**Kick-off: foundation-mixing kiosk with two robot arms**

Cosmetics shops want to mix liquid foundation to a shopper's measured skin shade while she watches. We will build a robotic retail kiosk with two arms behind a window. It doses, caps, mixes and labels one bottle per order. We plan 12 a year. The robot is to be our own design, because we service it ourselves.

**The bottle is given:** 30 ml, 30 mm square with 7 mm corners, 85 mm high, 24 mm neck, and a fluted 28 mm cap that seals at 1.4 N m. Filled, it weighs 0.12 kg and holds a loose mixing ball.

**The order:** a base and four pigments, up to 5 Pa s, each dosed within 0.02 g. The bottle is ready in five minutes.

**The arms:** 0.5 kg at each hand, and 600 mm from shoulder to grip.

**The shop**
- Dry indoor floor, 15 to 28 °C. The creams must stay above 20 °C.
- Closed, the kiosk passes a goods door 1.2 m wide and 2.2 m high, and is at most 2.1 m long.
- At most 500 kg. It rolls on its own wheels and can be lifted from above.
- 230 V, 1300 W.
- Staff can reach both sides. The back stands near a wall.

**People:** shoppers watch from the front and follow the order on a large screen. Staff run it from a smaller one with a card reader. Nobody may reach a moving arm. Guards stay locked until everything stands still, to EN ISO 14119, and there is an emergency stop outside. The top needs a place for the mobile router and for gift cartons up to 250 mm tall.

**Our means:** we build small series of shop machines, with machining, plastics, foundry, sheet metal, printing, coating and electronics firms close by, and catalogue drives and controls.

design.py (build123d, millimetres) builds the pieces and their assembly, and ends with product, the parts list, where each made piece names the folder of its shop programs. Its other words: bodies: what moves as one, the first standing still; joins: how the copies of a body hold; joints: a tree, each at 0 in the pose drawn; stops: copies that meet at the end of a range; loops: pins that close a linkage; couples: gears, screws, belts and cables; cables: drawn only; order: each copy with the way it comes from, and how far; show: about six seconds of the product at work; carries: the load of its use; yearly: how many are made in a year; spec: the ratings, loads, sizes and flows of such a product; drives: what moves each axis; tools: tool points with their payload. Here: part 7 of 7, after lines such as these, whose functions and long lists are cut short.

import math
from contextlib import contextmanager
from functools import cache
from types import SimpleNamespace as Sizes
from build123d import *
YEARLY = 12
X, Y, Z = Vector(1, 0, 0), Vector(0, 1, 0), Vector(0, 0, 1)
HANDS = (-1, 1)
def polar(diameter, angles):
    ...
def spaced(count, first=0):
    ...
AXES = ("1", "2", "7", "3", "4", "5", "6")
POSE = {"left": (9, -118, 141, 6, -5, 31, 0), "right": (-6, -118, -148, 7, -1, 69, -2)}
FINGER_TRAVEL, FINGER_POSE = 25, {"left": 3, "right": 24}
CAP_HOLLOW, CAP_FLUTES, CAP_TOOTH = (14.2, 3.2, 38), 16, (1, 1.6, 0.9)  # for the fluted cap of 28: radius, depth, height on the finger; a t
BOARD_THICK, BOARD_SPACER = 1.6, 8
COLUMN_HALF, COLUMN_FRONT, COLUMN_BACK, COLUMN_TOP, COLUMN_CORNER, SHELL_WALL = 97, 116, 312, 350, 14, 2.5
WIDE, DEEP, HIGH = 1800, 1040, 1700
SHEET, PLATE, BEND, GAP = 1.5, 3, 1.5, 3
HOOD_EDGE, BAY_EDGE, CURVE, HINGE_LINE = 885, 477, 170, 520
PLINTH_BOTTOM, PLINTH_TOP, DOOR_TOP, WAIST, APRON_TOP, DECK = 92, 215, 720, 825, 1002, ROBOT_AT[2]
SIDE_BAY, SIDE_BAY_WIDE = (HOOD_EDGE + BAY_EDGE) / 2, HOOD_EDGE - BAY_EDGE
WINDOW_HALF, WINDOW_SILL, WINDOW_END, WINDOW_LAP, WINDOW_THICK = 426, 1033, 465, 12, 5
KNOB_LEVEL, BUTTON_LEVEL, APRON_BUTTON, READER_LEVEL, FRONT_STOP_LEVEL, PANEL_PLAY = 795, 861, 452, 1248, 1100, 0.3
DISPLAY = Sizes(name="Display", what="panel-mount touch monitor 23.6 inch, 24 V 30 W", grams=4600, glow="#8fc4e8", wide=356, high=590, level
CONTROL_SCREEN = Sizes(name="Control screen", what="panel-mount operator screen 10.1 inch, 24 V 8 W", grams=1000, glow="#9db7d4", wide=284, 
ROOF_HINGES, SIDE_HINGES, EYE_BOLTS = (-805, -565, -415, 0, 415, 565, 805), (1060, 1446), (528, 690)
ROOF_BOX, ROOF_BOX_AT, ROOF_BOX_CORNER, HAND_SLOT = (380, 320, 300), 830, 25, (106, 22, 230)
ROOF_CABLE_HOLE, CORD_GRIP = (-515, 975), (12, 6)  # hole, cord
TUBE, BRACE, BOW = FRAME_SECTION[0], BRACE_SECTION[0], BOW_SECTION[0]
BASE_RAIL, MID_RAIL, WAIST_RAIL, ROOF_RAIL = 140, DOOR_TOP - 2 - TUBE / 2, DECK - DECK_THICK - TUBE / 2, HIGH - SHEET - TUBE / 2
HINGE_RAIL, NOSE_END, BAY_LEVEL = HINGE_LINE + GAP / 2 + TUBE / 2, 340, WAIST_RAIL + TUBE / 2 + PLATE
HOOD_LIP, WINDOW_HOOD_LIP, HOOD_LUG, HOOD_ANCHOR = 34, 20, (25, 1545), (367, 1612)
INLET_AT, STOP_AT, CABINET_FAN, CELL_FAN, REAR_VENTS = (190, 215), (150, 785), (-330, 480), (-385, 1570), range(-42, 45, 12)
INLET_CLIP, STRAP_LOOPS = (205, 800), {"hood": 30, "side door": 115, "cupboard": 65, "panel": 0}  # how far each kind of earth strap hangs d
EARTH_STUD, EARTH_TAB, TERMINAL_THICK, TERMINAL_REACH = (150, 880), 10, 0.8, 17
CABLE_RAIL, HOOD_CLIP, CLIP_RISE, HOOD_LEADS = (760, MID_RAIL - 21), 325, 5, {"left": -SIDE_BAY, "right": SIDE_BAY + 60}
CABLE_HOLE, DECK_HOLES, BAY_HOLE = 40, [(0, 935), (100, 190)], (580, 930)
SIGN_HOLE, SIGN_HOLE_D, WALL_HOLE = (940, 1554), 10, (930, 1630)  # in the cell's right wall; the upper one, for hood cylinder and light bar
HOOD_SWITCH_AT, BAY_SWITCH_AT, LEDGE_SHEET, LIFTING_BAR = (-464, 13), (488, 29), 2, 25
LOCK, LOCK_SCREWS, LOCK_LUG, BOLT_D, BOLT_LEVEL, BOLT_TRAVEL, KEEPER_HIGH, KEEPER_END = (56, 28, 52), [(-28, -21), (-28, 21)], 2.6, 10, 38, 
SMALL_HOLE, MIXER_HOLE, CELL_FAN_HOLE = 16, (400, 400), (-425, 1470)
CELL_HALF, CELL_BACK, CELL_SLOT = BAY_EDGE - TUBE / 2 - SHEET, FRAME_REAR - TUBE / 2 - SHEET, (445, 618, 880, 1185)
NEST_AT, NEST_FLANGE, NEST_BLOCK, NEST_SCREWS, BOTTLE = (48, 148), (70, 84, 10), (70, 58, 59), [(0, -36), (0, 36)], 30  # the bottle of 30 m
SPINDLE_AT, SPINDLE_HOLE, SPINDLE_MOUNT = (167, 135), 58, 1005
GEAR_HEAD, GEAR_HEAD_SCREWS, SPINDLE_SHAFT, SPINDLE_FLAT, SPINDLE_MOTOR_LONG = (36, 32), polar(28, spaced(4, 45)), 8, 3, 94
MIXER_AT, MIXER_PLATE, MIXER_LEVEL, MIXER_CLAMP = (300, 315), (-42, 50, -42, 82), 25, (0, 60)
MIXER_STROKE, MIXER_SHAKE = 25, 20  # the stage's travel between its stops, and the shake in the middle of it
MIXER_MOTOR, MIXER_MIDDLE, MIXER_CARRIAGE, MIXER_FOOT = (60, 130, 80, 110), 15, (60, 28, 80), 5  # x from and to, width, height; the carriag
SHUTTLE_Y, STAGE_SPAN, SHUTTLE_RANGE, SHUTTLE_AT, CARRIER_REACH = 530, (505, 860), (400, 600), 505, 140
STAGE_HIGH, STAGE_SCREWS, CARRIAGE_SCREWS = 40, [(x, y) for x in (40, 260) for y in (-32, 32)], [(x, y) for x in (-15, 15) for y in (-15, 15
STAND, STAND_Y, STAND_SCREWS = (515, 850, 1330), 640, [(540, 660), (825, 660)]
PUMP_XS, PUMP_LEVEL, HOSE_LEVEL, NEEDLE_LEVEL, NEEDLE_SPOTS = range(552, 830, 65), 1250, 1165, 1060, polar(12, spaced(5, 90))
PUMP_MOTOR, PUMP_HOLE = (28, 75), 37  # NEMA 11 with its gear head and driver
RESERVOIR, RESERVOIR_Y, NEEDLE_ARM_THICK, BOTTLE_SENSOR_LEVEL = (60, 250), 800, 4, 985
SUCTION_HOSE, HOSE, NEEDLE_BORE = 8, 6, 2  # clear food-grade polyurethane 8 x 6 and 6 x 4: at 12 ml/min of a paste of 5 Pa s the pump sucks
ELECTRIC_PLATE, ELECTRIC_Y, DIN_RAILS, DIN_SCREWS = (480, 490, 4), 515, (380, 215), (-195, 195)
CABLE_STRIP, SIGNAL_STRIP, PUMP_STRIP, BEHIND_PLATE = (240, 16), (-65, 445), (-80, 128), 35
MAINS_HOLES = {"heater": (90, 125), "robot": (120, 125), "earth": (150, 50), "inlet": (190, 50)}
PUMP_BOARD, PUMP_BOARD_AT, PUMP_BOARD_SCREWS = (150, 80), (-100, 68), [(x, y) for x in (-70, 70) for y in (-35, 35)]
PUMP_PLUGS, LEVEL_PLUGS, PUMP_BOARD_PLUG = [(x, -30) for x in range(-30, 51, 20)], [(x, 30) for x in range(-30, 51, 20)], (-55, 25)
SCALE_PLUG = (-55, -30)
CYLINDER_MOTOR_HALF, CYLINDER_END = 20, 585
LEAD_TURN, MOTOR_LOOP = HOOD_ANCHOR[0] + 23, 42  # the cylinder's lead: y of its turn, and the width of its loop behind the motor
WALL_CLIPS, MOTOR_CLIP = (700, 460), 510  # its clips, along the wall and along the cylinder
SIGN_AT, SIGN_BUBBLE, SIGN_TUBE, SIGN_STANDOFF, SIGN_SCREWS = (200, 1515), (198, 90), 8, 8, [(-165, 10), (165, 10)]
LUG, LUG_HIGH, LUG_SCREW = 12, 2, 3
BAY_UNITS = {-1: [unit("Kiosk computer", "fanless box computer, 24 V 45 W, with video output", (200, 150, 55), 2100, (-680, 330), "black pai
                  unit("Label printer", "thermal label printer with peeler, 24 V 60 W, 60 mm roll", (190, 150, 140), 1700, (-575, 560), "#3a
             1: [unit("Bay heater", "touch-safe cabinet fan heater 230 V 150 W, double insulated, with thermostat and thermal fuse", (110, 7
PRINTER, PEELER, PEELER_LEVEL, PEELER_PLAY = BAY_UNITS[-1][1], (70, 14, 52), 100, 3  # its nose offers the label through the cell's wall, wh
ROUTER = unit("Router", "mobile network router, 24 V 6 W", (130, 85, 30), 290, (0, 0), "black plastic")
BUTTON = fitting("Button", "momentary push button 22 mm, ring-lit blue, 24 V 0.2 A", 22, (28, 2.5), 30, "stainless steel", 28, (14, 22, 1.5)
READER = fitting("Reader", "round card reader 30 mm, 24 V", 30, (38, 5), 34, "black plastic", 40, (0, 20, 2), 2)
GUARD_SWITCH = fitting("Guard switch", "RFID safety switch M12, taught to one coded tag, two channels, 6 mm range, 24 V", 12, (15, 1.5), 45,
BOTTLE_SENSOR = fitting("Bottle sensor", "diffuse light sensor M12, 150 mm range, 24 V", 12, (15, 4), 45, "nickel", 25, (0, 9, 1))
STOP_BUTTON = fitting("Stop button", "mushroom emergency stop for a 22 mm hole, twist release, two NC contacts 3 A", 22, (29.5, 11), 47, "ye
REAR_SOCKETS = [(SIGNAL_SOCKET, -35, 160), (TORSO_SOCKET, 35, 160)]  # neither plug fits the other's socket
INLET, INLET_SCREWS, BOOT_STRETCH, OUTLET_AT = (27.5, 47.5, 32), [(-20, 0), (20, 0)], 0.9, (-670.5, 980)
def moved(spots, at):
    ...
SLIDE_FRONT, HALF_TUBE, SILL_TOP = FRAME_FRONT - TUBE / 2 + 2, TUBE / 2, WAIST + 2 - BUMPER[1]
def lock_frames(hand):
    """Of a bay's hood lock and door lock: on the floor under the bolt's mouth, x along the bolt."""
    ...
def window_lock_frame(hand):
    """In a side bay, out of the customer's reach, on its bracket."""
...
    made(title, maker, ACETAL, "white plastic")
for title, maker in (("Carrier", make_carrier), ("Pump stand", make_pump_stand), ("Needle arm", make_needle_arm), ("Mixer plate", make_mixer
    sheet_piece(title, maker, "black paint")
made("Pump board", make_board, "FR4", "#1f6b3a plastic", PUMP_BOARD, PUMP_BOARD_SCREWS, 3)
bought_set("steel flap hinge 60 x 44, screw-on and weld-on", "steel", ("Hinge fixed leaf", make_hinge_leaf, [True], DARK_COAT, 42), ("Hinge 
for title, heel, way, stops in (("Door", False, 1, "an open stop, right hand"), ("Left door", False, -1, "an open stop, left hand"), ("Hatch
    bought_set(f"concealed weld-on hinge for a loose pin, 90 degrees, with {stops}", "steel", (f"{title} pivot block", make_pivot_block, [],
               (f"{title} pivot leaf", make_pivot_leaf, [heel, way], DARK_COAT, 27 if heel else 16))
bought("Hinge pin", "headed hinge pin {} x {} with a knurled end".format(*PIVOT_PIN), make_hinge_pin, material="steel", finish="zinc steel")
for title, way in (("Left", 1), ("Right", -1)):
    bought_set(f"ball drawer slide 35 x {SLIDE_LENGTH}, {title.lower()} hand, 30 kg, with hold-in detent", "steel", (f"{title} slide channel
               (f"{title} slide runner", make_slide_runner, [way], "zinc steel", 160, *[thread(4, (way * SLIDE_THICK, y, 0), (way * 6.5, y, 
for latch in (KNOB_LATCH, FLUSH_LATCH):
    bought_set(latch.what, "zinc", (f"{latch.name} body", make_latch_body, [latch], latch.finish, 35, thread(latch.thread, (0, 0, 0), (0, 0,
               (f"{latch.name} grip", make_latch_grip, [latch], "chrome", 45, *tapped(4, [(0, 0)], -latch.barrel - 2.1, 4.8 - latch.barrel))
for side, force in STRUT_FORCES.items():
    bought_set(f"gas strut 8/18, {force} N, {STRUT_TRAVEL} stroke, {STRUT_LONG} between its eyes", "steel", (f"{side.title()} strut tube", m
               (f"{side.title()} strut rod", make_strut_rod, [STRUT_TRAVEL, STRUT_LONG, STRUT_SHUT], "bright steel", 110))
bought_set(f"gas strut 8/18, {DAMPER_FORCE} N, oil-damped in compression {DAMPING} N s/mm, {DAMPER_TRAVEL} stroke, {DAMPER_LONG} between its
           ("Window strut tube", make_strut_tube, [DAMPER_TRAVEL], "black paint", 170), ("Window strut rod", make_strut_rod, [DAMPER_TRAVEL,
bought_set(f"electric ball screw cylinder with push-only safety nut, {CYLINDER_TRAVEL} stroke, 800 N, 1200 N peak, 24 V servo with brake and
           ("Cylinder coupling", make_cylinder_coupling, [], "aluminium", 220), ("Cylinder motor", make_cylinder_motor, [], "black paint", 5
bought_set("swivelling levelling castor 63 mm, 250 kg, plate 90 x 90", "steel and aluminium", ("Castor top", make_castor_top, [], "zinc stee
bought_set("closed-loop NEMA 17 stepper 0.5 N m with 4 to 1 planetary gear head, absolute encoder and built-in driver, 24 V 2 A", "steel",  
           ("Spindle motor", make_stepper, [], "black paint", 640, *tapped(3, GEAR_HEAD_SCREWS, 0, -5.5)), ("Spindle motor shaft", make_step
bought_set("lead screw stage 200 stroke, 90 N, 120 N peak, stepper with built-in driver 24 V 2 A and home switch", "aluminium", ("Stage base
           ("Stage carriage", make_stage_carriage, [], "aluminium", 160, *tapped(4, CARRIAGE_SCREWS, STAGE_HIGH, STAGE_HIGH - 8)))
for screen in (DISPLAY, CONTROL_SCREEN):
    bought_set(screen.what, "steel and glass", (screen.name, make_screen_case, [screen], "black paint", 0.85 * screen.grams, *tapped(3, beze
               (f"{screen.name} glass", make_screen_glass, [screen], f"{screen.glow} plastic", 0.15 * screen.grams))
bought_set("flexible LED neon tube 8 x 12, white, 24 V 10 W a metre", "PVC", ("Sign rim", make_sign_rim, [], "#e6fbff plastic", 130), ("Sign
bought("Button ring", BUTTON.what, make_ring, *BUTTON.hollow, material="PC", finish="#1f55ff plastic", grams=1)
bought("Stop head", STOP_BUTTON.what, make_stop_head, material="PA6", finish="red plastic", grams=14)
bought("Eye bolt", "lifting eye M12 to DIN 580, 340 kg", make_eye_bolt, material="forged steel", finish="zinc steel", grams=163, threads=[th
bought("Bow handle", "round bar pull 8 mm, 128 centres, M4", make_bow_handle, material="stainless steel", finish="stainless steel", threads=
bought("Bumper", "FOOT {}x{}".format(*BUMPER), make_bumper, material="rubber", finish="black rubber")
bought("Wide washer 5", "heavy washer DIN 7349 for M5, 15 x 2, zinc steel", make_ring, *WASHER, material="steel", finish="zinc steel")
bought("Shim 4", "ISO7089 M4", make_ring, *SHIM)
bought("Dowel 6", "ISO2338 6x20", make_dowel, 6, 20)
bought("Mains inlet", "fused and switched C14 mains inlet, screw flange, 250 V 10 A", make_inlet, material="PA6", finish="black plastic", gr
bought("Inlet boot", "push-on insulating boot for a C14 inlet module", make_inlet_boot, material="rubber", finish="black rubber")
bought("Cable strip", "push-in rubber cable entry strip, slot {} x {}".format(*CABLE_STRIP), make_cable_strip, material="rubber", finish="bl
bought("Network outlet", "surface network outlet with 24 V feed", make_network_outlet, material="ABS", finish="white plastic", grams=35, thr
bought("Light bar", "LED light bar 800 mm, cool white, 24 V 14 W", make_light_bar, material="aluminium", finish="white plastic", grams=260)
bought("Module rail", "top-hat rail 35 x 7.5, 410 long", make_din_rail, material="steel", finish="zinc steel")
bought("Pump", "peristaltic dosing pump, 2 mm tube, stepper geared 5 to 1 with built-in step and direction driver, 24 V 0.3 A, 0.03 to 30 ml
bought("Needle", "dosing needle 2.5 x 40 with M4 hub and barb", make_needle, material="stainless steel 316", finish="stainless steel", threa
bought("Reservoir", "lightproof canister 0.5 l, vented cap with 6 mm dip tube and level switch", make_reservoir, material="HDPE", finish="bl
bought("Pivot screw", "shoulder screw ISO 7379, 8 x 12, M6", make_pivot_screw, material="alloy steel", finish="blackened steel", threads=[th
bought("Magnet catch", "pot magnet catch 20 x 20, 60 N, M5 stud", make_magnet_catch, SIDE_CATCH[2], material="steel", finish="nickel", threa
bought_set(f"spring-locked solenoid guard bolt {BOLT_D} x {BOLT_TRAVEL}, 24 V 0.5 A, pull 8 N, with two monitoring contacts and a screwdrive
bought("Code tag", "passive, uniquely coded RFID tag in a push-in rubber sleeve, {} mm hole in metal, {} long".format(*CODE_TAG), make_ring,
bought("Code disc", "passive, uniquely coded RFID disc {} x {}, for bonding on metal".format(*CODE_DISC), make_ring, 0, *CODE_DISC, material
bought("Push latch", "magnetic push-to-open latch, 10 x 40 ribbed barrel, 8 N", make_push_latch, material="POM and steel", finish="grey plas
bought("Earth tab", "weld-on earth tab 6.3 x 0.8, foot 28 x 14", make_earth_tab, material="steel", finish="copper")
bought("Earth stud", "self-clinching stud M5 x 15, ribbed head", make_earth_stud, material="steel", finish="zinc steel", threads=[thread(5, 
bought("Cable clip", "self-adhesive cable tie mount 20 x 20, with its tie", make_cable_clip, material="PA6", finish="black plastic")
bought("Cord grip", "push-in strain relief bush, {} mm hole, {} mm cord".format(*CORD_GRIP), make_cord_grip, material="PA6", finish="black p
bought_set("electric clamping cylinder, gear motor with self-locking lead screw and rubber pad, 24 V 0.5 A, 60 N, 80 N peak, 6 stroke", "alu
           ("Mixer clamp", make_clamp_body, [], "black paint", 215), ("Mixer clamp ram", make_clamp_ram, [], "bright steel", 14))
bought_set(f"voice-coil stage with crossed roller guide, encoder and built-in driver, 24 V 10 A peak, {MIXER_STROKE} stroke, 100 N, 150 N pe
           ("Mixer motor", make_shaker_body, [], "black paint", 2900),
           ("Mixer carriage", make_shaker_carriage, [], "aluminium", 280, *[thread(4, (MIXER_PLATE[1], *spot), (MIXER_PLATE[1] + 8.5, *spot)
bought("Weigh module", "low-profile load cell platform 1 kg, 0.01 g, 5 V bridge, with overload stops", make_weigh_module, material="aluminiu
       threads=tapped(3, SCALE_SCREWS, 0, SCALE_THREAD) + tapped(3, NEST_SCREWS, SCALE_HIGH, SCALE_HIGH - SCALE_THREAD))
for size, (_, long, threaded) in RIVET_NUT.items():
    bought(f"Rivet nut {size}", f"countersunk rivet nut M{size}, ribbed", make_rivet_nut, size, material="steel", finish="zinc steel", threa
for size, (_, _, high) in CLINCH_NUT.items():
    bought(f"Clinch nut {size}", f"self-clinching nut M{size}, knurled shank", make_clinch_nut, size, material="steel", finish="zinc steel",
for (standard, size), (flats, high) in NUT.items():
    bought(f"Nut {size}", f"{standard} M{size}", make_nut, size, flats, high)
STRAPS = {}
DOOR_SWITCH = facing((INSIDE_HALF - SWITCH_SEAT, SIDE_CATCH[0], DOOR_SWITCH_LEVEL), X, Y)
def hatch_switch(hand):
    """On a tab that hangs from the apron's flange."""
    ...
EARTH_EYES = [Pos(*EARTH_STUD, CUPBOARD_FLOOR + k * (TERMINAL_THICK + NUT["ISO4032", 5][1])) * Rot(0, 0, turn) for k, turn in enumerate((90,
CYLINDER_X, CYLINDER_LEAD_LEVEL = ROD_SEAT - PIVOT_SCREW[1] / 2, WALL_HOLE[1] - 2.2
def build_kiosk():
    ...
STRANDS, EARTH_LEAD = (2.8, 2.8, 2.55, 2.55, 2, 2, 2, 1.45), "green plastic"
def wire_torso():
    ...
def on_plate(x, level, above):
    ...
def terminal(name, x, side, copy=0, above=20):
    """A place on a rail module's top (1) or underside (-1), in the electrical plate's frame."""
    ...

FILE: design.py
def wire_cabinet():
    duct, leads = CABLE_RAIL[1] + BOW / 2 + 4, iter(range(-108, 109, 7))

    def link(diameter, start, end, level):
        way = [start, end] if start[0] == end[0] else [start, (start[0], level, start[2]), (end[0], level, end[2]), end]
        cable(diameter, [on_plate(*place) for place in way])

    def to_rear(start, x, level):
        """From a terminal through an opening of the plate."""
        return [on_plate(*start), on_plate(start[0], (start[1] + level) / 2, start[2]), on_plate(x, level, start[2] + 22), on_plate(x, level, -BEHIND_PLATE)]

    def feed(diameter, *way, mains=None):
        """From the terminal row, or for 230 V from the mains terminals; up behind the plate, over the cable rail, then by the given way."""
        start = terminal("Mains terminals", mains[1], -1) if mains else terminal("Terminal row", next(leads), 1)
        first = to_rear(start, *(MAINS_HOLES[mains[0]] if mains else (start[0], SIGNAL_STRIP[1])))
        cable(diameter, [*first, (*first[-1][:2], duct), (*way[0][:2], duct), *way])

    def bay(hand, k, level):
        x, y = (polar(27, spaced(14)) + polar(15, spaced(7)) + [(0, 0)])[k]
        return hand * BAY_HOLE[0] + x, BAY_HOLE[1] + y, level

    def before_ledge(hand, x, y, z):
        """To the left, the way leads round the ledge's leg."""
        return [(x, y, z)] if hand > 0 else [(x, 62, z), (-110, 62, z), (-160, y, z)]

    def to_hood(side, screen):
        """Through a clip on each side of the hinge, with a loop between."""
        x, y, fixed, moving = HOOD_LEADS[side], EYE_BOLTS[1], HIGH - SHEET - LIFTING_BAR - CLIP_RISE, HIGH - SHEET - CLIP_RISE
        return [(x, y + 70, 1500), (x, y + 70, fixed), (x, y - 50, fixed), (x, 570, 1540),
                *corners(f"{side} hood", Pos(x, 0, 0), (0, 450, 1560), (0, HOOD_CLIP + 45, moving), (0, HOOD_CLIP - 45, moving), (0, 150, 1640), (0, 90, screen.level), (0, screen.deep, screen.level))]

    def on_hood(side, x, screen, fitting, level):
        low = screen.level - screen.high / 2 + 30
        cable(3, corners(f"{side} hood", Location(), (x, screen.deep, low), (x, screen.deep + 22, low), (x, screen.deep + 22, level), (x, fitting.deep, level)))

    beside, (x, z) = ELECTRIC_PLATE[0] / 2 + 20, INLET_AT
    breaker, clamp = to_rear(terminal("Breaker", 8, -1), *MAINS_HOLES["inlet"]), to_rear(terminal("Mains terminals", 26, -1), *MAINS_HOLES["earth"])
    clip = CUPBOARD_FLOOR + CLIP_RISE  # the lead is tied down in the duct, with a bow of slack for the rear panel
    cable(6, [*breaker[:-1], (x, 600, breaker[-1][2]), (INLET_CLIP[0], 700, clip), (INLET_CLIP[0], 860, clip), (x + 20, 915, z + 20), (x + 1.8, 950, z), (x + 1.8, DEEP - INLET[2], z)])
    (inlet_eye, inlet_tail), (row_eye, row_tail) = (corners("frame", frame, (TERMINAL_REACH, 0, 2.4), (TERMINAL_REACH + 30, 0, 2.4)) for frame in EARTH_EYES)
    cable(3, [(x - 3.8, DEEP - INLET[2], z), (x - 3.8, 950, z), (x - 45, 940, z + 20), (EARTH_STUD[0] - 18, 990, 195), (EARTH_STUD[0], 960, 166), inlet_tail, inlet_eye], EARTH_LEAD)
    cable(3, [row_eye, row_tail, (EARTH_STUD[0], 640, CUPBOARD_FLOOR + 2), (clamp[-1][0], 590, clamp[-1][2]), *clamp[-2::-1]], EARTH_LEAD)
    for name, (first, second) in STRAPS.items():
        (_, a), (_, b), loop = first[1], second[1], next(drop for kind, drop in STRAP_LOOPS.items() if name.endswith(kind))
        bottom = [(end.X, end.Y, min(a.Z, b.Z) - loop) for end in (a, b)] if loop else []
        cable(3, [*first, *bottom, *second[::-1]], EARTH_LEAD)
    link(6, terminal("Breaker", -8, 1), terminal("Mains terminals", 22, 1), 285)  # 230 V, 1.5 mm2
    link(6, terminal("Mains terminals", -5, 1), terminal("Cabinet supply", 30, 1), 305)
    link(6, terminal("Mains terminals", -20, 1), terminal("Contactor", 12, 1, 1), 278)
    link(7, terminal("Contactor", -8, -1, 1), terminal("Contactor", 8, -1), 150)  # the two contactors in series, with their coils and mirror contacts
    link(6, terminal("Contactor", 12, 1), terminal("Mains terminals", 8, 1, above=14), 292)
    link(8, terminal("Cabinet supply", -25, 1), terminal("Terminal row", -30, -1), 0)  # 24 V, 2.5 mm2
    link(6, terminal("Contactor", 0, 1, above=28), terminal("Terminal row", 70, -1, above=28), 0)  # the 24 V that the guards switch
    for copy, x in enumerate((-95, -68)):  # each relay's inputs, supply and contacts
        link(6, terminal("Safety relay", 0, 1, copy), terminal("Terminal row", x, -1), 0)
    link(3, terminal("Safety relay", 0, -1), terminal("Safety relay", 0, -1, 1), 150)
    link(4, terminal("Safety relay", 0, 1, 1, 40), terminal("Contactor", -14, 1, above=40), 295)
    link(8, terminal("Terminal row", 105, -1), terminal("Logic controller", -35, -1), 316)
    on_board = lambda spot, above=0: on_plate(*moved([spot], PUMP_BOARD_AT)[0], BOARD_SPACER + BOARD_THICK + above)
    start, level = terminal("Terminal row", -115, -1), PUMP_BOARD_AT[1] + PUMP_BOARD_PLUG[1]
    cable(4, [on_plate(*start), on_plate(-195, 320, 20), on_plate(-195, level, 40), on_board(PUMP_BOARD_PLUG, 30), on_board(PUMP_BOARD_PLUG)])
    for (kind, x, z), diameter, mains in zip(REAR_SOCKETS, (6, 9), (None, ("robot", 5))):
        socket = (ROBOT * Pos(x, COLUMN_BACK + kind.head[1] - kind.hollow[2], z)).position
        feed(diameter, (x / 4, DECK_HOLES[0][1], socket.Z), (x, socket.Y + 45, socket.Z), tuple(socket), mains=mains)
    x, y = DECK_HOLES[1]
    feed(4, (x, 520, WAIST_RAIL - 5), (x, y, WAIST_RAIL - 5), (x, y, 885), (*SPINDLE_AT, 885), (*SPINDLE_AT, SPINDLE_MOUNT - LEDGE_SHEET - SPINDLE_MOTOR_LONG))
    feed(3, (x + 8, 530, WAIST_RAIL + 4), (x + 8, y, WAIST_RAIL + 4), (x + 8, y, 893), (x + 20, 122, 893), (APRON_BUTTON - 25, 122, 890), (APRON_BUTTON - 8, 48, BUTTON_LEVEL + 11), (APRON_BUTTON - 5, BUTTON.deep, BUTTON_LEVEL + 6))
    feed(3, (x - 8, 530, WAIST_RAIL + 4), (x - 8, y, WAIST_RAIL + 4), (x - 8, y, 880), (x - 8, 52, 880), (-150, 52, 880), (-200, 130, 880), (HOOD_SWITCH_AT[0] + 25, 130, 880), (HOOD_SWITCH_AT[0] + 25, 28, 880), (*HOOD_SWITCH_AT, 915), (*HOOD_SWITCH_AT, APRON_TOP - GAP / 2 - GUARD_SWITCH.deep))
    for hand in HANDS:
        switch, lane = (hatch_switch(hand) * Pos(0, 0, -GUARD_SWITCH.deep)).position, (x + 4 * hand, y - 8)
        feed(3, (lane[0], 540, WAIST_RAIL - 12), (*lane, WAIST_RAIL - 12), (*lane, 873), *before_ledge(hand, lane[0], 116, 873), (switch.X, 116, 873), (switch.X, 85, switch.Z), tuple(switch))
        lock, lane = (hatch_lock_frame(hand) * Pos(-LOCK[0], 0, 20)).position, (x + 4 * hand, y + 8)
        feed(3, (lane[0], 550, WAIST_RAIL - 17), (*lane, WAIST_RAIL - 17), (*lane, 902), *before_ledge(hand, lane[0], lock.Y, 902), tuple(lock - X * hand * 25), tuple(lock))
    feed(3, (CABINET_FAN[0], 960, 600), (CABINET_FAN[0], 1026, 580), (CABINET_FAN[0], 1026, CABINET_FAN[1] + 60))
    (x, z), y = CELL_FAN_HOLE, DECK_HOLES[0][1] + 11
    feed(3, (0, y, DECK + 20), (0, CELL_BACK - 10, DECK + 8), (x, CELL_BACK - 10, DECK + 8), (x, CELL_BACK - 10, z), (x, CELL_BACK + 14, z), (x, CELL_BACK + 14, CELL_FAN[1] - 60))
    (u, v), (x, y) = MIXER_HOLE, moved([MIXER_CLAMP], MIXER_AT)[0]
    feed(5, (u + 2, 520, WAIST_RAIL), (u + 2, v, WAIST_RAIL), (u + 2, v, DECK + 45), (u + 2, MIXER_AT[1] + MIXER_MIDDLE + MIXER_MOTOR[2] / 2, DECK + 45))
    feed(3, (u - 3, 520, WAIST_RAIL), (u - 3, v, WAIST_RAIL), (u - 3, v, DECK + 20), (u - 20, y + 80, DECK + 20), *corners("mixer", Pos(x, y, DECK + 60), (0, 80, 0), (0, 20, 0)))  # in a high-flex bow
    x, y = BAY_SWITCH_AT
    feed(3, (x + 15, 520, 768), (x + 15, y, 768), (x, y, 768), (x, y, SILL_TOP - GUARD_SWITCH.deep))
    feed(4, (OUTER_BEARER - 50, 520, STOP_AT[1]), (OUTER_BEARER, 480, STOP_AT[1]), (OUTER_BEARER, *STOP_AT), (WIDE / 2 - STOP_BUTTON.deep, *STOP_AT))

    # dosing bay
    for k, (x, (u, v)) in enumerate(zip(PUMP_XS, NEEDLE_SPOTS)):
        for lane, plug, end in ((k, PUMP_PLUGS[k], [(x, 760, PUMP_LEVEL), (x, STAND_Y + PUMP_MOTOR[1], PUMP_LEVEL)]), (k + 5, LEVEL_PLUGS[k], [(x + 10, RESERVOIR_Y, 1150), (x + 10, RESERVOIR_Y, BAY_LEVEL + RESERVOIR[1])])):
            above, side, aside = 25 if lane > k else 40, beside + 3 * lane, PUMP_BOARD_AT[0] + plug[0] - 8 * (lane == k)
            rear = on_plate(aside, PUMP_STRIP[1], -50 - 4 * lane)
            cable(3, [on_board(plug), on_board(plug, above), on_plate(aside, PUMP_STRIP[1], above + 10), rear, (side, rear[1], rear[2] + 30), (side, 620, duct - 100), bay(1, lane, duct - 60), bay(1, lane, end[0][2]), *end])
        port = STAND_Y - 18
        cable(SUCTION_HOSE, [(x, RESERVOIR_Y, BAY_LEVEL + RESERVOIR[1]), (x, RESERVOIR_Y, HOSE_LEVEL - 6), (x + 8, 700, HOSE_LEVEL - 6), (x + 8, port, HOSE_LEVEL - 6), (x + 8, port, PUMP_LEVEL - 28)], "clear")
        needle = (SHUTTLE_RANGE[1] + u, SHUTTLE_Y + v)
        cable(HOSE, [(x - 8, port, PUMP_LEVEL - 28), (x - 8, port, 1195), (*needle, 1140), (*needle, NEEDLE_LEVEL + NEEDLE_ARM_THICK + 13)], "clear")
    aside, past = PUMP_BOARD_AT[0] + SCALE_PLUG[0], STAND[0] - 8  # the load cell's screened lead, with a loop for the shuttle's travel
    rear = on_plate(aside, PUMP_STRIP[1], -45)
    cable(3, [on_board(SCALE_PLUG), on_board(SCALE_PLUG, 40), on_plate(aside, PUMP_STRIP[1], 50), rear, (beside - 3, rear[1], rear[2] + 30), (beside - 3, 620, duct - 100), bay(1, 21, duct - 60), bay(1, 21, 950),
              (past, 870, 950), (past, 615, 950), (560, 600, 1030), *corners("shuttle", Pos(SHUTTLE_AT, SHUTTLE_Y, BAY_LEVEL + STAGE_HIGH + PLATE + 2), (CARRIER_REACH, 60, 130), (CARRIER_REACH, 34, 0), (NEST_FLANGE[0] / 2, 34, 0))])
    feed(4, bay(1, 10, 1360), (840, 640, 1360), (840, SHUTTLE_Y, 1300), (840, SHUTTLE_Y, BAY_LEVEL + STAGE_HIGH - 1))
    heater = BAY_UNITS[1][0]
    feed(5, bay(1, 11, 900), (heater.at[0] - heater.size[0] / 2 - 40, heater.at[1], 900), (heater.at[0] - heater.size[0] / 2, heater.at[1], 900), mains=("heater", -25))
    switch = (DOOR_SWITCH * Pos(0, 0, -GUARD_SWITCH.deep)).position
    feed(3, bay(1, 12, switch.Z), tuple(switch - X * 60), tuple(switch))
    feed(3, bay(1, 17, BOTTLE_SENSOR_LEVEL), (PUMP_XS[0] - 45, 860, BOTTLE_SENSOR_LEVEL), (PUMP_XS[0] - 45, 725, BOTTLE_SENSOR_LEVEL), (SHUTTLE_RANGE[1], 725, BOTTLE_SENSOR_LEVEL), (SHUTTLE_RANGE[1], STAND_Y + BOTTLE_SENSOR.deep, BOTTLE_SENSOR_LEVEL))
    feed(6, bay(1, 13, 1400), *to_hood("right", CONTROL_SCREEN))
    on_hood("right", SIDE_BAY, CONTROL_SCREEN, READER, READER_LEVEL)
    on_hood("right", SIDE_BAY + 8, CONTROL_SCREEN, BUTTON, BUTTON_LEVEL)
    on_hood("right", SIDE_BAY - 8, CONTROL_SCREEN, STOP_BUTTON, FRONT_STOP_LEVEL)  # behind the screen its cores join the hood's lead

    for hand, lanes, past in ((1, (18, 19, 20), BAY_EDGE + HALF_TUBE + 4), (-1, (7, 9, 11), 810)):  # the locks
        (hood, door), level = lock_frames(hand), BAY_LEVEL + 20
        end, x = (hood * Pos(-LOCK[0], 0, 20)).position, hand * past
        feed(3, bay(hand, lanes[0], level), (x, 870, level), (x, 175, level), (end.X + hand * 35, 175, level), tuple(end + X * hand * 35), tuple(end))
        end = (door * Pos(10 - LOCK[0], hand * LOCK[1] / 2, 20)).position
        feed(3, bay(hand, lanes[1], level), (hand * 640, end.Y, level), tuple(end))
        end = (window_lock_frame(hand) * Pos(-LOCK[0], 0, 20)).position
        feed(3, bay(hand, lanes[2], level + 5), (x, 870, level + 5), (x, 200, level + 5), (end.X + hand * 45, 200, level + 5), tuple(end + X * hand * 45), tuple(end))

    # through the cell's right wall
    y, z = WALL_HOLE
    x, level, on_motor, behind = CELL_HALF - CLIP_RISE, CYLINDER_LEAD_LEVEL, CYLINDER_MOTOR_HALF + CLIP_RISE, CYLINDER_END + MOTOR_LOOP
    riding = corners("cylinder", Pos(CYLINDER_X, 0, 0) * CYLINDER, (0, LEAD_TURN - HOOD_LUG[0], on_motor + 9), (0, MOTOR_CLIP - 15, on_motor), (0, MOTOR_CLIP + 15, on_motor),
                     (0, MOTOR_CLIP + 45, MOTOR_LOOP), (0, behind, MOTOR_LOOP), (0, behind, 0), (0, CYLINDER_END, 0))
    feed(6, bay(1, 14, level), (425, y, level), (425, y - 60, level), (x, y - 160, level), (x, LEAD_TURN, level), *riding)  # it turns beside the cylinder's pivot, so that the swing only bends it
    feed(4, bay(1, 16, z + 3.2), (500, y, z + 3.2), (425, y, z + 3.2), (395, 700, 1640), (395, HINGE_RAIL + 30, 1640), (395, HINGE_RAIL, ROOF_RAIL - HALF_TUBE - LUG_HIGH - 2))
    (y, z), rim = SIGN_HOLE, (SIGN_AT[0] + SIGN_BUBBLE[0] + SIGN_TUBE / 2, CELL_BACK - SIGN_STANDOFF - WINDOW_THICK - 6, SIGN_AT[1])
    feed(4, bay(1, 15, z), (500, y, z), (440, y, z), (425, rim[1], rim[2] + 5), rim)

    # computer bay and roof
    (x, y), (_, wide, high) = BAY_UNITS[-1][0].at, BAY_UNITS[-1][0].size
    feed(5, bay(-1, 0, 1040), (x + 70, y, 1040), (x + 70, y, BAY_LEVEL + high))
    u, v = PRINTER.at[0] - 60, PRINTER.at[1]
    feed(4, bay(-1, 4, 1060), (u, v, 1060), (u, v, BAY_LEVEL + PRINTER.size[2]))
    cable(4, [(u, y + wide / 2, BAY_LEVEL + 25), (u, v - PRINTER.size[0] / 2, BAY_LEVEL + 25)])
    cable(6, [(x + 85, y, BAY_LEVEL + high), (x + 85, y, 1100), (-SIDE_BAY, 760, 1400), *to_hood("left", DISPLAY)])
    on_hood("left", -SIDE_BAY, DISPLAY, BUTTON, BUTTON_LEVEL)
    cable(5, [(x + 55, y + 20, BAY_LEVEL + high), (x + 55, y + 20, 1120), (*OUTLET_AT, 1400), (*OUTLET_AT, HIGH - SHEET - 30)])
    (u, v), entry = ROOF_CABLE_HOLE, (ROOF_BOX_AT + 110, HIGH + SHEET + 20)
    cable(6, [(OUTLET_AT[0] + 25, v, HIGH - 22), (-600, v, HIGH - 22), (-560, v, HIGH - 60), (u, v, HIGH - 60), (u, v, HIGH + 40), (-400, v - 5, HIGH + 28), (-300, entry[0] + 10, HIGH + 12), (-230, *entry), (-ROUTER.size[0] / 2, *entry)])

# ---------------------------------------------------------------- the product

def scene(seconds, left, right, fingers, shuttle, spindle, clamp=0):
    move = {f"{side} axis {axis}": angle - now for side, pose in zip(POSE, (left, right)) for axis, angle, now in zip(AXES, pose, POSE[side])}
    move.update({f"{side} fingers": opening - FINGER_POSE[side] for side, opening in zip(POSE, fingers)})
    return {"move": {**move, "shuttle": shuttle - SHUTTLE_AT, "spindle": spindle, "mixer clamp": clamp}, "seconds": seconds}


AT_SHUTTLE, OVER_SHUTTLE = (-8.7, -85.7, 120.1, 18.6, -3.2, 9.1, -53.3), (-1.2, -81, 119.2, 23.2, -3.2, 13.3, -53.6)
OVER_SPINDLE, AT_SPINDLE = (-23.8, -50.8, 31.3, 57.8, -92.4, -58.4, -62.4), (-24, -46.1, 38.9, 56.5, -85.6, -52.2, -65.6)
LEFT_ASIDE, IN_MIXER = (-8, -97, 35, 70, -92, -58, -26), (-25.6, -77.3, 97, 47.4, -33.1, -34.5, -50.3)
RIGHT_READY, AT_CAP, RIGHT_AWAY = (7, -94, -110, 41, -12, -6, -24), (70.9, -61.4, -85.5, 45.6, 12.7, 23.8, -57), (4, -124, -92, 68, 1, -8, -45)
CAPPING, CAPPED = (103.1, -63.3, -94.9, 38.5, 14.1, 1.7, -55.9), (103.2, -63.7, -95.4, 38, 13.8, 2.3, -56.2)  # the cap sinks 4 mm with the neck's thread
OPEN, ON_NECK, ON_CAP, CAP_TURNS = 24, 10, CAP_HOLLOW[0] - CAP_HOLLOW[1], 450
SHOW = [{"light": True, "seconds": 0.2},
        scene(0.7, AT_SHUTTLE, RIGHT_READY, (OPEN, OPEN), SHUTTLE_RANGE[0], 0),  # the left arm fetches the filled bottle from the shuttle
        scene(0.2, AT_SHUTTLE, RIGHT_READY, (ON_NECK, OPEN), SHUTTLE_RANGE[0], 0),
        scene(0.2, OVER_SHUTTLE, RIGHT_READY, (ON_NECK, OPEN), SHUTTLE_RANGE[0], 0),
        scene(0.2, (9, -79, 120, 45, -1, 1, -51), RIGHT_READY, (ON_NECK, OPEN), SHUTTLE_RANGE[0], 0),
        scene(0.7, (10, -77, 70, 58, -91, -30, -93), (26, -65, -61, 63, 39, -36, -15), (ON_NECK, OPEN), SHUTTLE_AT, 0),
        scene(0.5, OVER_SPINDLE, AT_CAP, (ON_NECK, OPEN), SHUTTLE_RANGE[1], 0),
        scene(0.2, AT_SPINDLE, AT_CAP, (ON_NECK, OPEN), SHUTTLE_RANGE[1], 0),  # and sets it in the spindle's cup
        scene(0.3, AT_SPINDLE, AT_CAP, (OPEN, ON_CAP), SHUTTLE_RANGE[1], 0),  # the right arm takes the loose cap off the empty bottle that waits on the ledge
        scene(0.5, LEFT_ASIDE, (71, -58, -75, 53, 18, 14, -52), (OPEN, ON_CAP), SHUTTLE_RANGE[1], 0),
        scene(0.4, LEFT_ASIDE, CAPPING, (OPEN, ON_CAP), SHUTTLE_RANGE[1], 0),
        scene(1, LEFT_ASIDE, CAPPED, (OPEN, ON_CAP), SHUTTLE_AT, CAP_TURNS),  # and follows it down while the spindle screws the bottle into it
        scene(0.5, AT_SPINDLE, (46, -60, -73, 47, 9, 39, -51), (OPEN, OPEN), SHUTTLE_AT, CAP_TURNS),
        scene(0.2, OVER_SPINDLE, (46, -60, -73, 47, 9, 39, -51), (ON_CAP + 2, OPEN), SHUTTLE_AT, CAP_TURNS),
        scene(0.5, (1, -90.5, 73, 65, -70.5, -44, -17), RIGHT_AWAY, (ON_CAP + 2, OPEN), SHUTTLE_AT, CAP_TURNS),
        scene(0.5, IN_MIXER, RIGHT_AWAY, (ON_CAP + 2, OPEN), SHUTTLE_AT, CAP_TURNS),  # the left arm sets it in the mixer
        scene(0.3, IN_MIXER, RIGHT_AWAY, (OPEN, OPEN), SHUTTLE_AT, CAP_TURNS, 4),  # whose clamp shuts
        scene(0.8, *POSE.values(), FINGER_POSE.values(), SHUTTLE_AT, CAP_TURNS, 4),
        *[{"move": {"mixer": (MIXER_STROKE + way * MIXER_SHAKE) / 2}, "seconds": 0.1} for way in (1, -1) * 3]]  # and the mixer shakes it

build_kiosk()
wire_torso()
wire_cabinet()

if __name__ == "__main__":
    assembly = Compound(children=[
        *copies("Shoulder gear housing"),  # Shoulder gear housing
        *copies("Shoulder motor housing"),  # Shoulder motor housing
        *copies("Shoulder end shield"),  # Shoulder end shield
        *copies("Shoulder rotor shaft"),  # Shoulder rotor shaft
        *copies("Shoulder cable tube"),  # Shoulder cable tube
        *copies("Shoulder circular spline"),  # Shoulder circular spline
        *copies("Shoulder flexspline"),  # Shoulder flexspline
        *copies("Shoulder wave generator"),  # Shoulder wave generator
        *copies("Shoulder bearing outer ring"),  # Shoulder bearing outer ring
        *copies("Shoulder bearing output ring"),  # Shoulder bearing output ring
        *copies("Shoulder stator"),  # Shoulder stator
        *copies("Shoulder rotor"),  # Shoulder rotor
        *copies("Shoulder encoder reader"),  # Shoulder encoder reader
        *copies("Shoulder encoder ring"),  # Shoulder encoder ring
        *copies("Shoulder output encoder ring"),  # Shoulder output encoder ring
        *copies("Tube guide 7"),  # Tube guide 7
        *copies("Shoulder O ring"),  # Shoulder O ring
        *copies("Shoulder brake"),  # Shoulder brake
        *copies("Shoulder brake disc"),  # Shoulder brake disc
        *copies("Rotor bearing 12 inner ring"),  # Rotor bearing 12 inner ring
        *copies("Rotor bearing 12 outer ring"),  # Rotor bearing 12 outer ring
        *copies("Dowel 3"),  # Dowel 3
        *copies("Elbow gear housing"),  # Elbow gear housing
        *copies("Elbow motor housing"),  # Elbow motor housing
        *copies("Elbow end shield"),  # Elbow end shield
        *copies("Elbow rotor shaft"),  # Elbow rotor shaft
        *copies("Elbow cable tube"),  # Elbow cable tube
        *copies("Elbow circular spline"),  # Elbow circular spline
        *copies("Elbow flexspline"),  # Elbow flexspline
        *copies("Elbow wave generator"),  # Elbow wave generator
        *copies("Elbow bearing outer ring"),  # Elbow bearing outer ring
        *copies("Elbow bearing output ring"),  # Elbow bearing output ring
        *copies("Elbow stator"),  # Elbow stator
        *copies("Elbow rotor"),  # Elbow rotor
        *copies("Elbow encoder reader"),  # Elbow encoder reader
        *copies("Elbow encoder ring"),  # Elbow encoder ring
        *copies("Elbow output encoder ring"),  # Elbow output encoder ring
        *copies("Elbow O ring"),  # Elbow O ring
        *copies("Elbow brake"),  # Elbow brake
        *copies("Elbow brake disc"),  # Elbow brake disc
        *copies("Wrist gear housing"),  # Wrist gear housing
        *copies("Wrist motor housing"),  # Wrist motor housing
        *copies("Wrist end shield"),  # Wrist end shield
        *copies("Wrist rotor shaft"),  # Wrist rotor shaft
        *copies("Wrist cable tube"),  # Wrist cable tube
        *copies("Wrist circular spline"),  # Wrist circular spline
        *copies("Wrist flexspline"),  # Wrist flexspline
        *copies("Wrist wave generator"),  # Wrist wave generator
        *copies("Wrist bearing outer ring"),  # Wrist bearing outer ring
        *copies("Wrist bearing output ring"),  # Wrist bearing output ring
        *copies("Wrist stator"),  # Wrist stator
        *copies("Wrist rotor"),  # Wrist rotor
        *copies("Wrist encoder reader"),  # Wrist encoder reader
        *copies("Wrist encoder ring"),  # Wrist encoder ring
        *copies("Wrist output encoder ring"),  # Wrist output encoder ring
        *copies("Tube guide 4"),  # Tube guide 4
        *copies("Wrist O ring"),  # Wrist O ring
        *copies("Rotor bearing 8 inner ring"),  # Rotor bearing 8 inner ring
        *copies("Rotor bearing 8 outer ring"),  # Rotor bearing 8 outer ring
        *copies("Dowel 2"),  # Dowel 2
        *copies("Shoulder bracket"),  # Shoulder bracket
        *copies("Shoulder outer cover"),  # Shoulder outer cover
        *copies("Shoulder inner cover"),  # Shoulder inner cover
        *copies("Upper arm bracket"),  # Upper arm bracket
        *copies("Upper arm outer cover"),  # Upper arm outer cover
        *copies("Upper arm inner cover"),  # Upper arm inner cover
        *copies("Elbow bracket"),  # Elbow bracket
        *copies("Elbow outer cover"),  # Elbow outer cover
        *copies("Elbow inner cover"),  # Elbow inner cover
        *copies("Forearm bracket"),  # Forearm bracket
        *copies("Forearm outer cover"),  # Forearm outer cover
        *copies("Forearm inner cover"),  # Forearm inner cover
        *copies("Wrist bracket"),  # Wrist bracket
        *copies("Wrist outer cover"),  # Wrist outer cover
        *copies("Wrist inner cover"),  # Wrist inner cover
        *copies("Upper arm sleeve"),  # Upper arm sleeve
        *copies("Upper arm pad"),  # Upper arm pad
        *copies("Forearm sleeve"),  # Forearm sleeve
        *copies("Forearm pad"),  # Forearm pad
        *copies("Shoulder pad"),  # Shoulder pad
        *copies("Elbow cap"),  # Elbow cap
        *copies("Hand bracket"),  # Hand bracket
        *copies("Hand front cover"),  # Hand front cover
        *copies("Hand rear cover"),  # Hand rear cover
        *copies("Tool flange"),  # Tool flange
        *copies("Gripper base"),  # Gripper base
        *copies("Gripper shell"),  # Gripper shell
        *copies("Gripper guide"),  # Gripper guide
        *copies("Gripper face plate"),  # Gripper face plate
        *copies("Gripper pinion"),  # Gripper pinion
        *copies("Gripper rack"),  # Gripper rack
        *copies("Finger"),  # Finger
        *copies("Gripper board"),  # Gripper board
        *copies("Gripper motor"),  # Gripper motor
        *copies("Gripper motor shaft"),  # Gripper motor shaft
        *copies("Base plate"),  # Base plate
        *copies("Base shell"),  # Base shell
        *copies("Rib"),  # Rib
        *copies("Yoke"),  # Yoke
        *copies("Electronics rack"),  # Electronics rack
        *copies("Board prop"),  # Board prop
        *copies("Drive board"),  # Drive board
        *copies("Torso front"),  # Torso front
        *copies("Torso rear"),  # Torso rear
        *copies("Chest top"),  # Chest top
        *copies("Chest bottom"),  # Chest bottom
        *copies("Collar"),  # Collar
        *copies("Rear post"),  # Rear post
        *copies("Front post"),  # Front post
        *copies("Door post"),  # Door post
        *copies("Stub post"),  # Stub post
        *copies("Bay post"),  # Bay post
        *copies("Front rail"),  # Front rail
        *copies("Door rail"),  # Door rail
        *copies("Rear rail"),  # Rear rail
        *copies("Hinge rail"),  # Hinge rail
        *copies("Depth rail"),  # Depth rail
        *copies("Deck rail"),  # Deck rail
        *copies("Floor rail"),  # Floor rail
        *copies("Drawer bearer"),  # Drawer bearer
        *copies("Outer bearer"),  # Outer bearer
        *copies("Roof rail"),  # Roof rail
        *copies("Nose rail"),  # Nose rail
        *copies("Cable rail"),  # Cable rail
        *copies("Short tie"),  # Short tie
        *copies("Long tie"),  # Long tie
        *copies("Castor plate"),  # Castor plate
        *copies("Lifting bar"),  # Lifting bar
        *copies("Hood lug"),  # Hood lug
        *copies("Pivot boss"),  # Pivot boss
        *copies("Strut anchor"),  # Strut anchor
        *copies("Double anchor"),  # Double anchor
        *copies("Long bow"),  # Long bow
        *copies("Short bow"),  # Short bow
        *copies("Catch sleeve"),  # Catch sleeve
        *copies("Catch tab"),  # Catch tab
        *copies("Switch tab"),  # Switch tab
        *copies("Hinge packer"),  # Hinge packer
        *copies("Hood keeper"),  # Hood keeper
        *copies("Door keeper"),  # Door keeper
        *copies("Side rim"),  # Side rim
        *copies("Roof"),  # Roof
        *copies("Plinth"),  # Plinth
        *copies("Sill"),  # Sill
        *copies("Apron"),  # Apron
        *copies("Hatch"),  # Hatch
        *copies("Lower rear panel"),  # Lower rear panel
        *copies("Upper rear panel"),  # Upper rear panel
        *copies("Cupboard floor"),  # Cupboard floor
        *copies("Roof box"),  # Roof box
        *copies("Roof box floor"),  # Roof box floor
        *copies("Window hood"),  # Window hood
        *copies("Side door"),  # Side door
        *copies("Door stiffener"),  # Door stiffener
        *copies("Reservoir rack"),  # Reservoir rack
        *copies("Display hood"),  # Display hood
        *copies("Control hood"),  # Control hood
        *copies("Side panel"),  # Side panel
        *copies("Stop side panel"),  # Stop side panel
        *copies("Computer bay floor"),  # Computer bay floor
        *copies("Dosing bay floor"),  # Dosing bay floor
        *copies("Pier"),  # Pier
        *copies("Middle cupboard door"),  # Middle cupboard door
        *copies("Outer cupboard door"),  # Outer cupboard door
        *copies("Middle drawer front"),  # Middle drawer front
        *copies("Middle drawer box"),  # Middle drawer box
        *copies("Outer drawer front"),  # Outer drawer front
        *copies("Outer drawer box"),  # Outer drawer box
        *copies("Plain cell wall"),  # Plain cell wall
        *copies("Slotted cell wall"),  # Slotted cell wall
        *copies("Wall strap"),  # Wall strap
        *copies("Fan cell back"),  # Fan cell back
        *copies("Sign cell back"),  # Sign cell back
        *copies("Ledge"),  # Ledge
        *copies("Spindle bracket"),  # Spindle bracket
        *copies("Electrical plate"),  # Electrical plate
        *copies("Switchgear cover"),  # Switchgear cover
        *copies("Deck"),  # Deck
        *copies("Window"),  # Window
        *copies("Sign back"),  # Sign back
        *copies("Spindle hub"),  # Spindle hub
        *copies("Nest"),  # Nest
        *copies("Drip tray"),  # Drip tray
        *copies("Spindle disc"),  # Spindle disc
        *copies("Spindle cup"),  # Spindle cup
        *copies("Carrier"),  # Carrier
        *copies("Pump stand"),  # Pump stand
        *copies("Needle arm"),  # Needle arm
        *copies("Mixer plate"),  # Mixer plate
        *copies("Pump board"),  # Pump board
        *copies("Hinge fixed leaf"),  # Hinge fixed leaf
        *copies("Hinge moving leaf"),  # Hinge moving leaf
        *copies("Door pivot block"),  # Door pivot block
        *copies("Door pivot leaf"),  # Door pivot leaf
        *copies("Left door pivot block"),  # Left door pivot block
        *copies("Left door pivot leaf"),  # Left door pivot leaf
        *copies("Hatch pivot block"),  # Hatch pivot block
        *copies("Hatch pivot leaf"),  # Hatch pivot leaf
        *copies("Hinge pin"),  # Hinge pin
        *copies("Left slide channel"),  # Left slide channel
        *copies("Left slide runner"),  # Left slide runner
        *copies("Right slide channel"),  # Right slide channel
        *copies("Right slide runner"),  # Right slide runner
        *copies("Knob latch body"),  # Knob latch body
        *copies("Knob latch grip"),  # Knob latch grip
        *copies("Knob latch cam"),  # Knob latch cam
        *copies("Flush latch body"),  # Flush latch body
        *copies("Flush latch grip"),  # Flush latch grip
        *copies("Flush latch cam"),  # Flush latch cam
        *copies("Left strut tube"),  # Left strut tube
        *copies("Left strut rod"),  # Left strut rod
        *copies("Right strut tube"),  # Right strut tube
        *copies("Right strut rod"),  # Right strut rod
        *copies("Cylinder barrel"),  # Cylinder barrel
        *copies("Cylinder coupling"),  # Cylinder coupling
        *copies("Cylinder motor"),  # Cylinder motor
        *copies("Cylinder rod"),  # Cylinder rod
        *copies("Castor top"),  # Castor top
        *copies("Castor body"),  # Castor body
        *copies("Spindle motor"),  # Spindle motor
        *copies("Spindle motor shaft"),  # Spindle motor shaft
        *copies("Stage base"),  # Stage base
        *copies("Stage carriage"),  # Stage carriage
        *copies("Display"),  # Display
        *copies("Display glass"),  # Display glass
        *copies("Control screen"),  # Control screen
        *copies("Control screen glass"),  # Control screen glass
        *copies("Sign rim"),  # Sign rim
        *copies("Sign scroll"),  # Sign scroll
        *copies("Button ring"),  # Button ring
        *copies("Stop head"),  # Stop head
        *copies("Eye bolt"),  # Eye bolt
        *copies("Bow handle"),  # Bow handle
        *copies("Bumper"),  # Bumper
        *copies("Wide washer 5"),  # Wide washer 5
        *copies("Shim 4"),  # Shim 4
        *copies("Dowel 6"),  # Dowel 6
        *copies("Mains inlet"),  # Mains inlet
        *copies("Inlet boot"),  # Inlet boot
        *copies("Cable strip"),  # Cable strip
        *copies("Network outlet"),  # Network outlet
        *copies("Light bar"),  # Light bar
        *copies("Module rail"),  # Module rail
        *copies("Pump"),  # Pump
        *copies("Needle"),  # Needle
        *copies("Reservoir"),  # Reservoir
        *copies("Pivot screw"),  # Pivot screw
        *copies("Magnet catch"),  # Magnet catch
        *copies("Lock body"),  # Lock body
        *copies("Lock bolt"),  # Lock bolt
        *copies("Push latch"),  # Push latch
        *copies("Earth tab"),  # Earth tab
        *copies("Earth stud"),  # Earth stud
        *copies("Cable clip"),  # Cable clip
        *copies("Cord grip"),  # Cord grip
        *copies("Mixer clamp"),  # Mixer clamp
        *copies("Mixer clamp ram"),  # Mixer clamp ram
        *copies("Mixer motor"),  # Mixer motor
        *copies("Rivet nut 4"),  # Rivet nut 4
        *copies("Rivet nut 5"),  # Rivet nut 5
        *copies("Clinch nut 3"),  # Clinch nut 3
        *copies("Clinch nut 4"),  # Clinch nut 4
        *copies("Nut 5"),  # Nut 5
        *copies("Socket screw 8x12"),  # Socket screw 8x12
        *copies("Cable bush 40x5"),  # Cable bush 40x5
        *copies("Button screw 3x5"),  # Button screw 3x5
        *copies("Cable bush 10x3"),  # Cable bush 10x3
        *copies("Cable bush 16x3"),  # Cable bush 16x3
        *copies("Fan 120"),  # Fan 120
        *copies("Button screw 4x12"),  # Button screw 4x12
        *copies("Stop button"),  # Stop button
        *copies("Panel nut 22x1.5"),  # Panel nut 22x1.5
        *copies("Guard switch"),  # Guard switch
        *copies("Panel nut 12x1"),  # Panel nut 12x1
        *copies("Button"),  # Button
        *copies("Panel nut 22x1"),  # Panel nut 22x1
        *copies("Button screw 4x8"),  # Button screw 4x8
        *copies("Router"),  # Router
        *copies("Cable bush 16x5"),  # Cable bush 16x5
        *copies("Button screw 4x6"),  # Button screw 4x6
        *copies("Breaker"),  # Breaker
        *copies("Mains terminals"),  # Mains terminals
        *copies("Contactor"),  # Contactor
        *copies("Cabinet supply"),  # Cabinet supply
        *copies("Safety relay"),  # Safety relay
        *copies("Terminal row"),  # Terminal row
        *copies("Logic controller"),  # Logic controller
        *copies("Spacer 3x8"),  # Spacer 3x8
        *copies("Socket screw 3x6"),  # Socket screw 3x6
        *copies("Button screw 5x20"),  # Button screw 5x20
        *copies("Ring terminal 5"),  # Ring terminal 5
        *copies("Kiosk computer"),  # Kiosk computer
        *copies("Socket screw 3x5"),  # Socket screw 3x5
        *copies("Bay heater"),  # Bay heater
        *copies("Panel nut 19x1"),  # Panel nut 19x1
        *copies("Socket screw 4x10"),  # Socket screw 4x10
        *copies("Socket screw 3x8"),  # Socket screw 3x8
        *copies("Bottle sensor"),  # Bottle sensor
        *copies("Socket screw 4x8"),  # Socket screw 4x8
        *copies("Button screw 5x25"),  # Button screw 5x25
        *copies("Panel nut 44x1"),  # Panel nut 44x1
        *copies("Button screw 3x10"),  # Button screw 3x10
        *copies("Socket screw 4x12"),  # Socket screw 4x12
        *copies("Spacer 4x100"),  # Spacer 4x100
        *copies("Button screw 4x10"),  # Button screw 4x10
        *copies("Drive supply"),  # Drive supply
        *copies("Measurement unit"),  # Measurement unit
        *copies("Robot computer"),  # Robot computer
        *copies("Logic supply"),  # Logic supply
        *copies("Ring terminal 4"),  # Ring terminal 4
        *copies("Socket screw 5x20"),  # Socket screw 5x20
        *copies("Socket screw 5x25"),  # Socket screw 5x25
        *copies("Brake button"),  # Brake button
        *copies("Chest lamp"),  # Chest lamp
        *copies("Socket screw 5x12"),  # Socket screw 5x12
        *copies("Shoulder lead sleeve"),  # Shoulder lead sleeve
        *copies("Socket screw 2x20"),  # Socket screw 2x20
        *copies("Set screw 3x4"),  # Set screw 3x4
        *copies("Socket screw 3x35"),  # Socket screw 3x35
        *copies("Socket screw 3x10"),  # Socket screw 3x10
        *copies("Socket screw 4x16"),  # Socket screw 4x16
        *copies("Harness bush 14x7"),  # Harness bush 14x7
        *copies("Harness bush 10x11"),  # Harness bush 10x11
        *copies("Tapping screw 2.2x19"),  # Tapping screw 2.2x19
        *copies("Socket screw 3x12"),  # Socket screw 3x12
        *copies("Harness bush 14x6"),  # Harness bush 14x6
        *copies("Button screw 3x6"),  # Button screw 3x6
        *copies("Elbow lead sleeve"),  # Elbow lead sleeve
        *copies("Set screw 3x3"),  # Set screw 3x3
        *copies("Socket screw 2.5x6"),  # Socket screw 2.5x6
        *copies("Wrist lead sleeve"),  # Wrist lead sleeve
        *copies("Set screw 2x2.5"),  # Set screw 2x2.5
        *copies("Socket screw 2x25"),  # Socket screw 2x25
        *copies("Socket screw 2x8"),  # Socket screw 2x8
        *copies("Harness bush 8x4"),  # Harness bush 8x4
        *copies("Harness bush 7x11"),  # Harness bush 7x11
        *copies("Tapping screw 2.2x9.5"),  # Tapping screw 2.2x9.5
        *copies("Harness bush 8x3"),  # Harness bush 8x3
        *copies("Socket screw 2x6"),  # Socket screw 2x6
        *copies("Socket screw 2.5x8"),  # Socket screw 2.5x8
        *copies("Harness bush 8x8"),  # Harness bush 8x8
        *copies("Spacer 3x12"),  # Spacer 3x12
        *copies("Spacer 3x50"),  # Spacer 3x50
        *copies("Socket screw 2x14"),  # Socket screw 2x14
        *copies("Harness bush 14x5"),  # Harness bush 14x5
        *copies("Fan 60"),  # Fan 60
        *copies("Signal socket"),  # Signal socket
        *copies("Panel nut 16x1.5"),  # Panel nut 16x1.5
        *copies("Torso socket"),  # Torso socket
        *copies("Panel nut 20x1"),  # Panel nut 20x1
        *copies("Socket screw 5x30"),  # Socket screw 5x30
        *copies("Socket screw 3x16"),  # Socket screw 3x16
        *copies("Socket screw 4x14"),  # Socket screw 4x14
        *copies("Set screw 4x6"),  # Set screw 4x6
        *copies("Label printer"),  # Label printer
        *copies("Button screw 4x16"),  # Button screw 4x16
        *copies("Reader"),  # Reader
        *copies("Panel nut 30x1"),  # Panel nut 30x1
        *copies("Button screw 5x16"),  # Button screw 5x16
        *copies("Lip seal 8"),  # Lip seal 8
        *copies("Lip seal 5"),  # Lip seal 5
        *copies("Damper lug"),  # Damper lug
        *copies("Window keeper"),  # Window keeper
        *copies("Hatch keeper"),  # Hatch keeper
        *copies("Lock bracket"),  # Lock bracket
        *copies("Door stile"),  # Door stile
        *copies("Mains duct"),  # Mains duct
        *copies("Window strut tube"),  # Window strut tube
        *copies("Window strut rod"),  # Window strut rod
        *copies("Code tag"),  # Code tag
        *copies("Code disc"),  # Code disc
        *copies("Mixer carriage"),  # Mixer carriage
        *copies("Weigh module"),  # Weigh module
    ])

product = {
    "name": "Foundation-mixing kiosk with a dual-arm robot", "yearly": YEARLY, "pieces": PIECES, "bodies": BODIES, "joins": JOINS, "joints": JOINTS, "stops": STOPS, "loops": LOOPS,
    "couples": COUPLES, "drives": DRIVES, "tools": TOOLS, "order": STEPS[0], "show": SHOW,
    "carries": [{"on": [box], "newtons": 100} for box in ("Outer drawer box-1", "Middle drawer box-1", "Outer drawer box-2")],
    # 230 V 10 A, under the screwed duct and cover: inlet > breaker > mains terminals > cabinet supply, bay heater and, by the robot's five-core lead, its logic supply;
    #   mains terminals > two contactors in series > the lead's other pair > drive supply. Network and safety inputs have their own M12 lead.
    # Earth: inlet > stud on the frame > mains terminals > robot socket > electronics rack; a strap to each hood, door and rear panel.
    # 45 V 12.5 A, drive supply, set below its 48 V to leave the 60 V converters room for braking: both drive boards, each with seven MOSFET bridges of 6 A peak; one harness lead takes motor, brake and encoder cores to each joint unit.
    #   All axes at rated torque and speed take 560 W at the shafts; the motors' back EMF is 36 V at most. Axes are zeroed by their output encoders.
    #   The robot computer holds both boards together to 380 W, which keeps the kiosk under 1300 W.
    #   Each board steps down to 24 V 3 A for four brakes (0.2 A each) and the gripper board with its motor (0.5 A), to 12 V for the gates and to 5 V for the encoders; each branch has a fuse.
    # 24 V 4.5 A, logic supply, on with the guards open: robot computer, measurement unit, torso fan, chest lamp, and by each brake button that arm's four brakes.
    # 24 V 20 A, cabinet supply, by the terminal row's fuses: logic controller, safety relays, computer, screens, printer, router, lights and two fans; mixer (3 A on the mean, with its own driver), its clamp and eight locks on outputs;
    #   spindle, stage and hood cylinder, each with its own driver on a pulse output; the pump board, with a fused step output for each pump's own driver, five level inputs and the load cell's amplifier.
    # Inputs: the hoods' buttons and the reader by the screens; the apron's button, bottle sensor, the stage's home switch and the spindle's encoder by the logic controller.
    # The two stop buttons, in series in both channels, open the first safety relay: two of its contacts cut the hood cylinder (3.8 A), and the third feeds the second relay.
    #   The coded switches of window hood, both hatches, right hood and right side door and the contacts of all eight bolts, two channels each and in series, open the second.
    #   It tells the robot computer, which closes the brakes,
    #   and drops both contactors, whose mirror contacts lie in its reset: that cuts the drive supply and the 24 V of spindle, mixer, clamp, stage and pumps.
    #   The logic controller draws a bolt only after a staff card has been read, when the arms are parked with their hands hanging, and robot, spindle, mixer, clamp, stage, pumps and hood cylinder have stood for 1 s;
    #   stage, pumps and clamp stand once their outputs are off. The bolt's contacts then keep all but the hood cylinder off.
    # Each cable is drawn as one line with all its cores, and without its plugs and ties; the ten clear ones are the dosing hoses
    "cables": CABLES,
    "spec": {"size": [None, None, HIGH + ROOF_BOX[2]], "grams": 440000, "volts": 230, "watts": 1300, "hot": {"Bay heater-1": 60}},
}
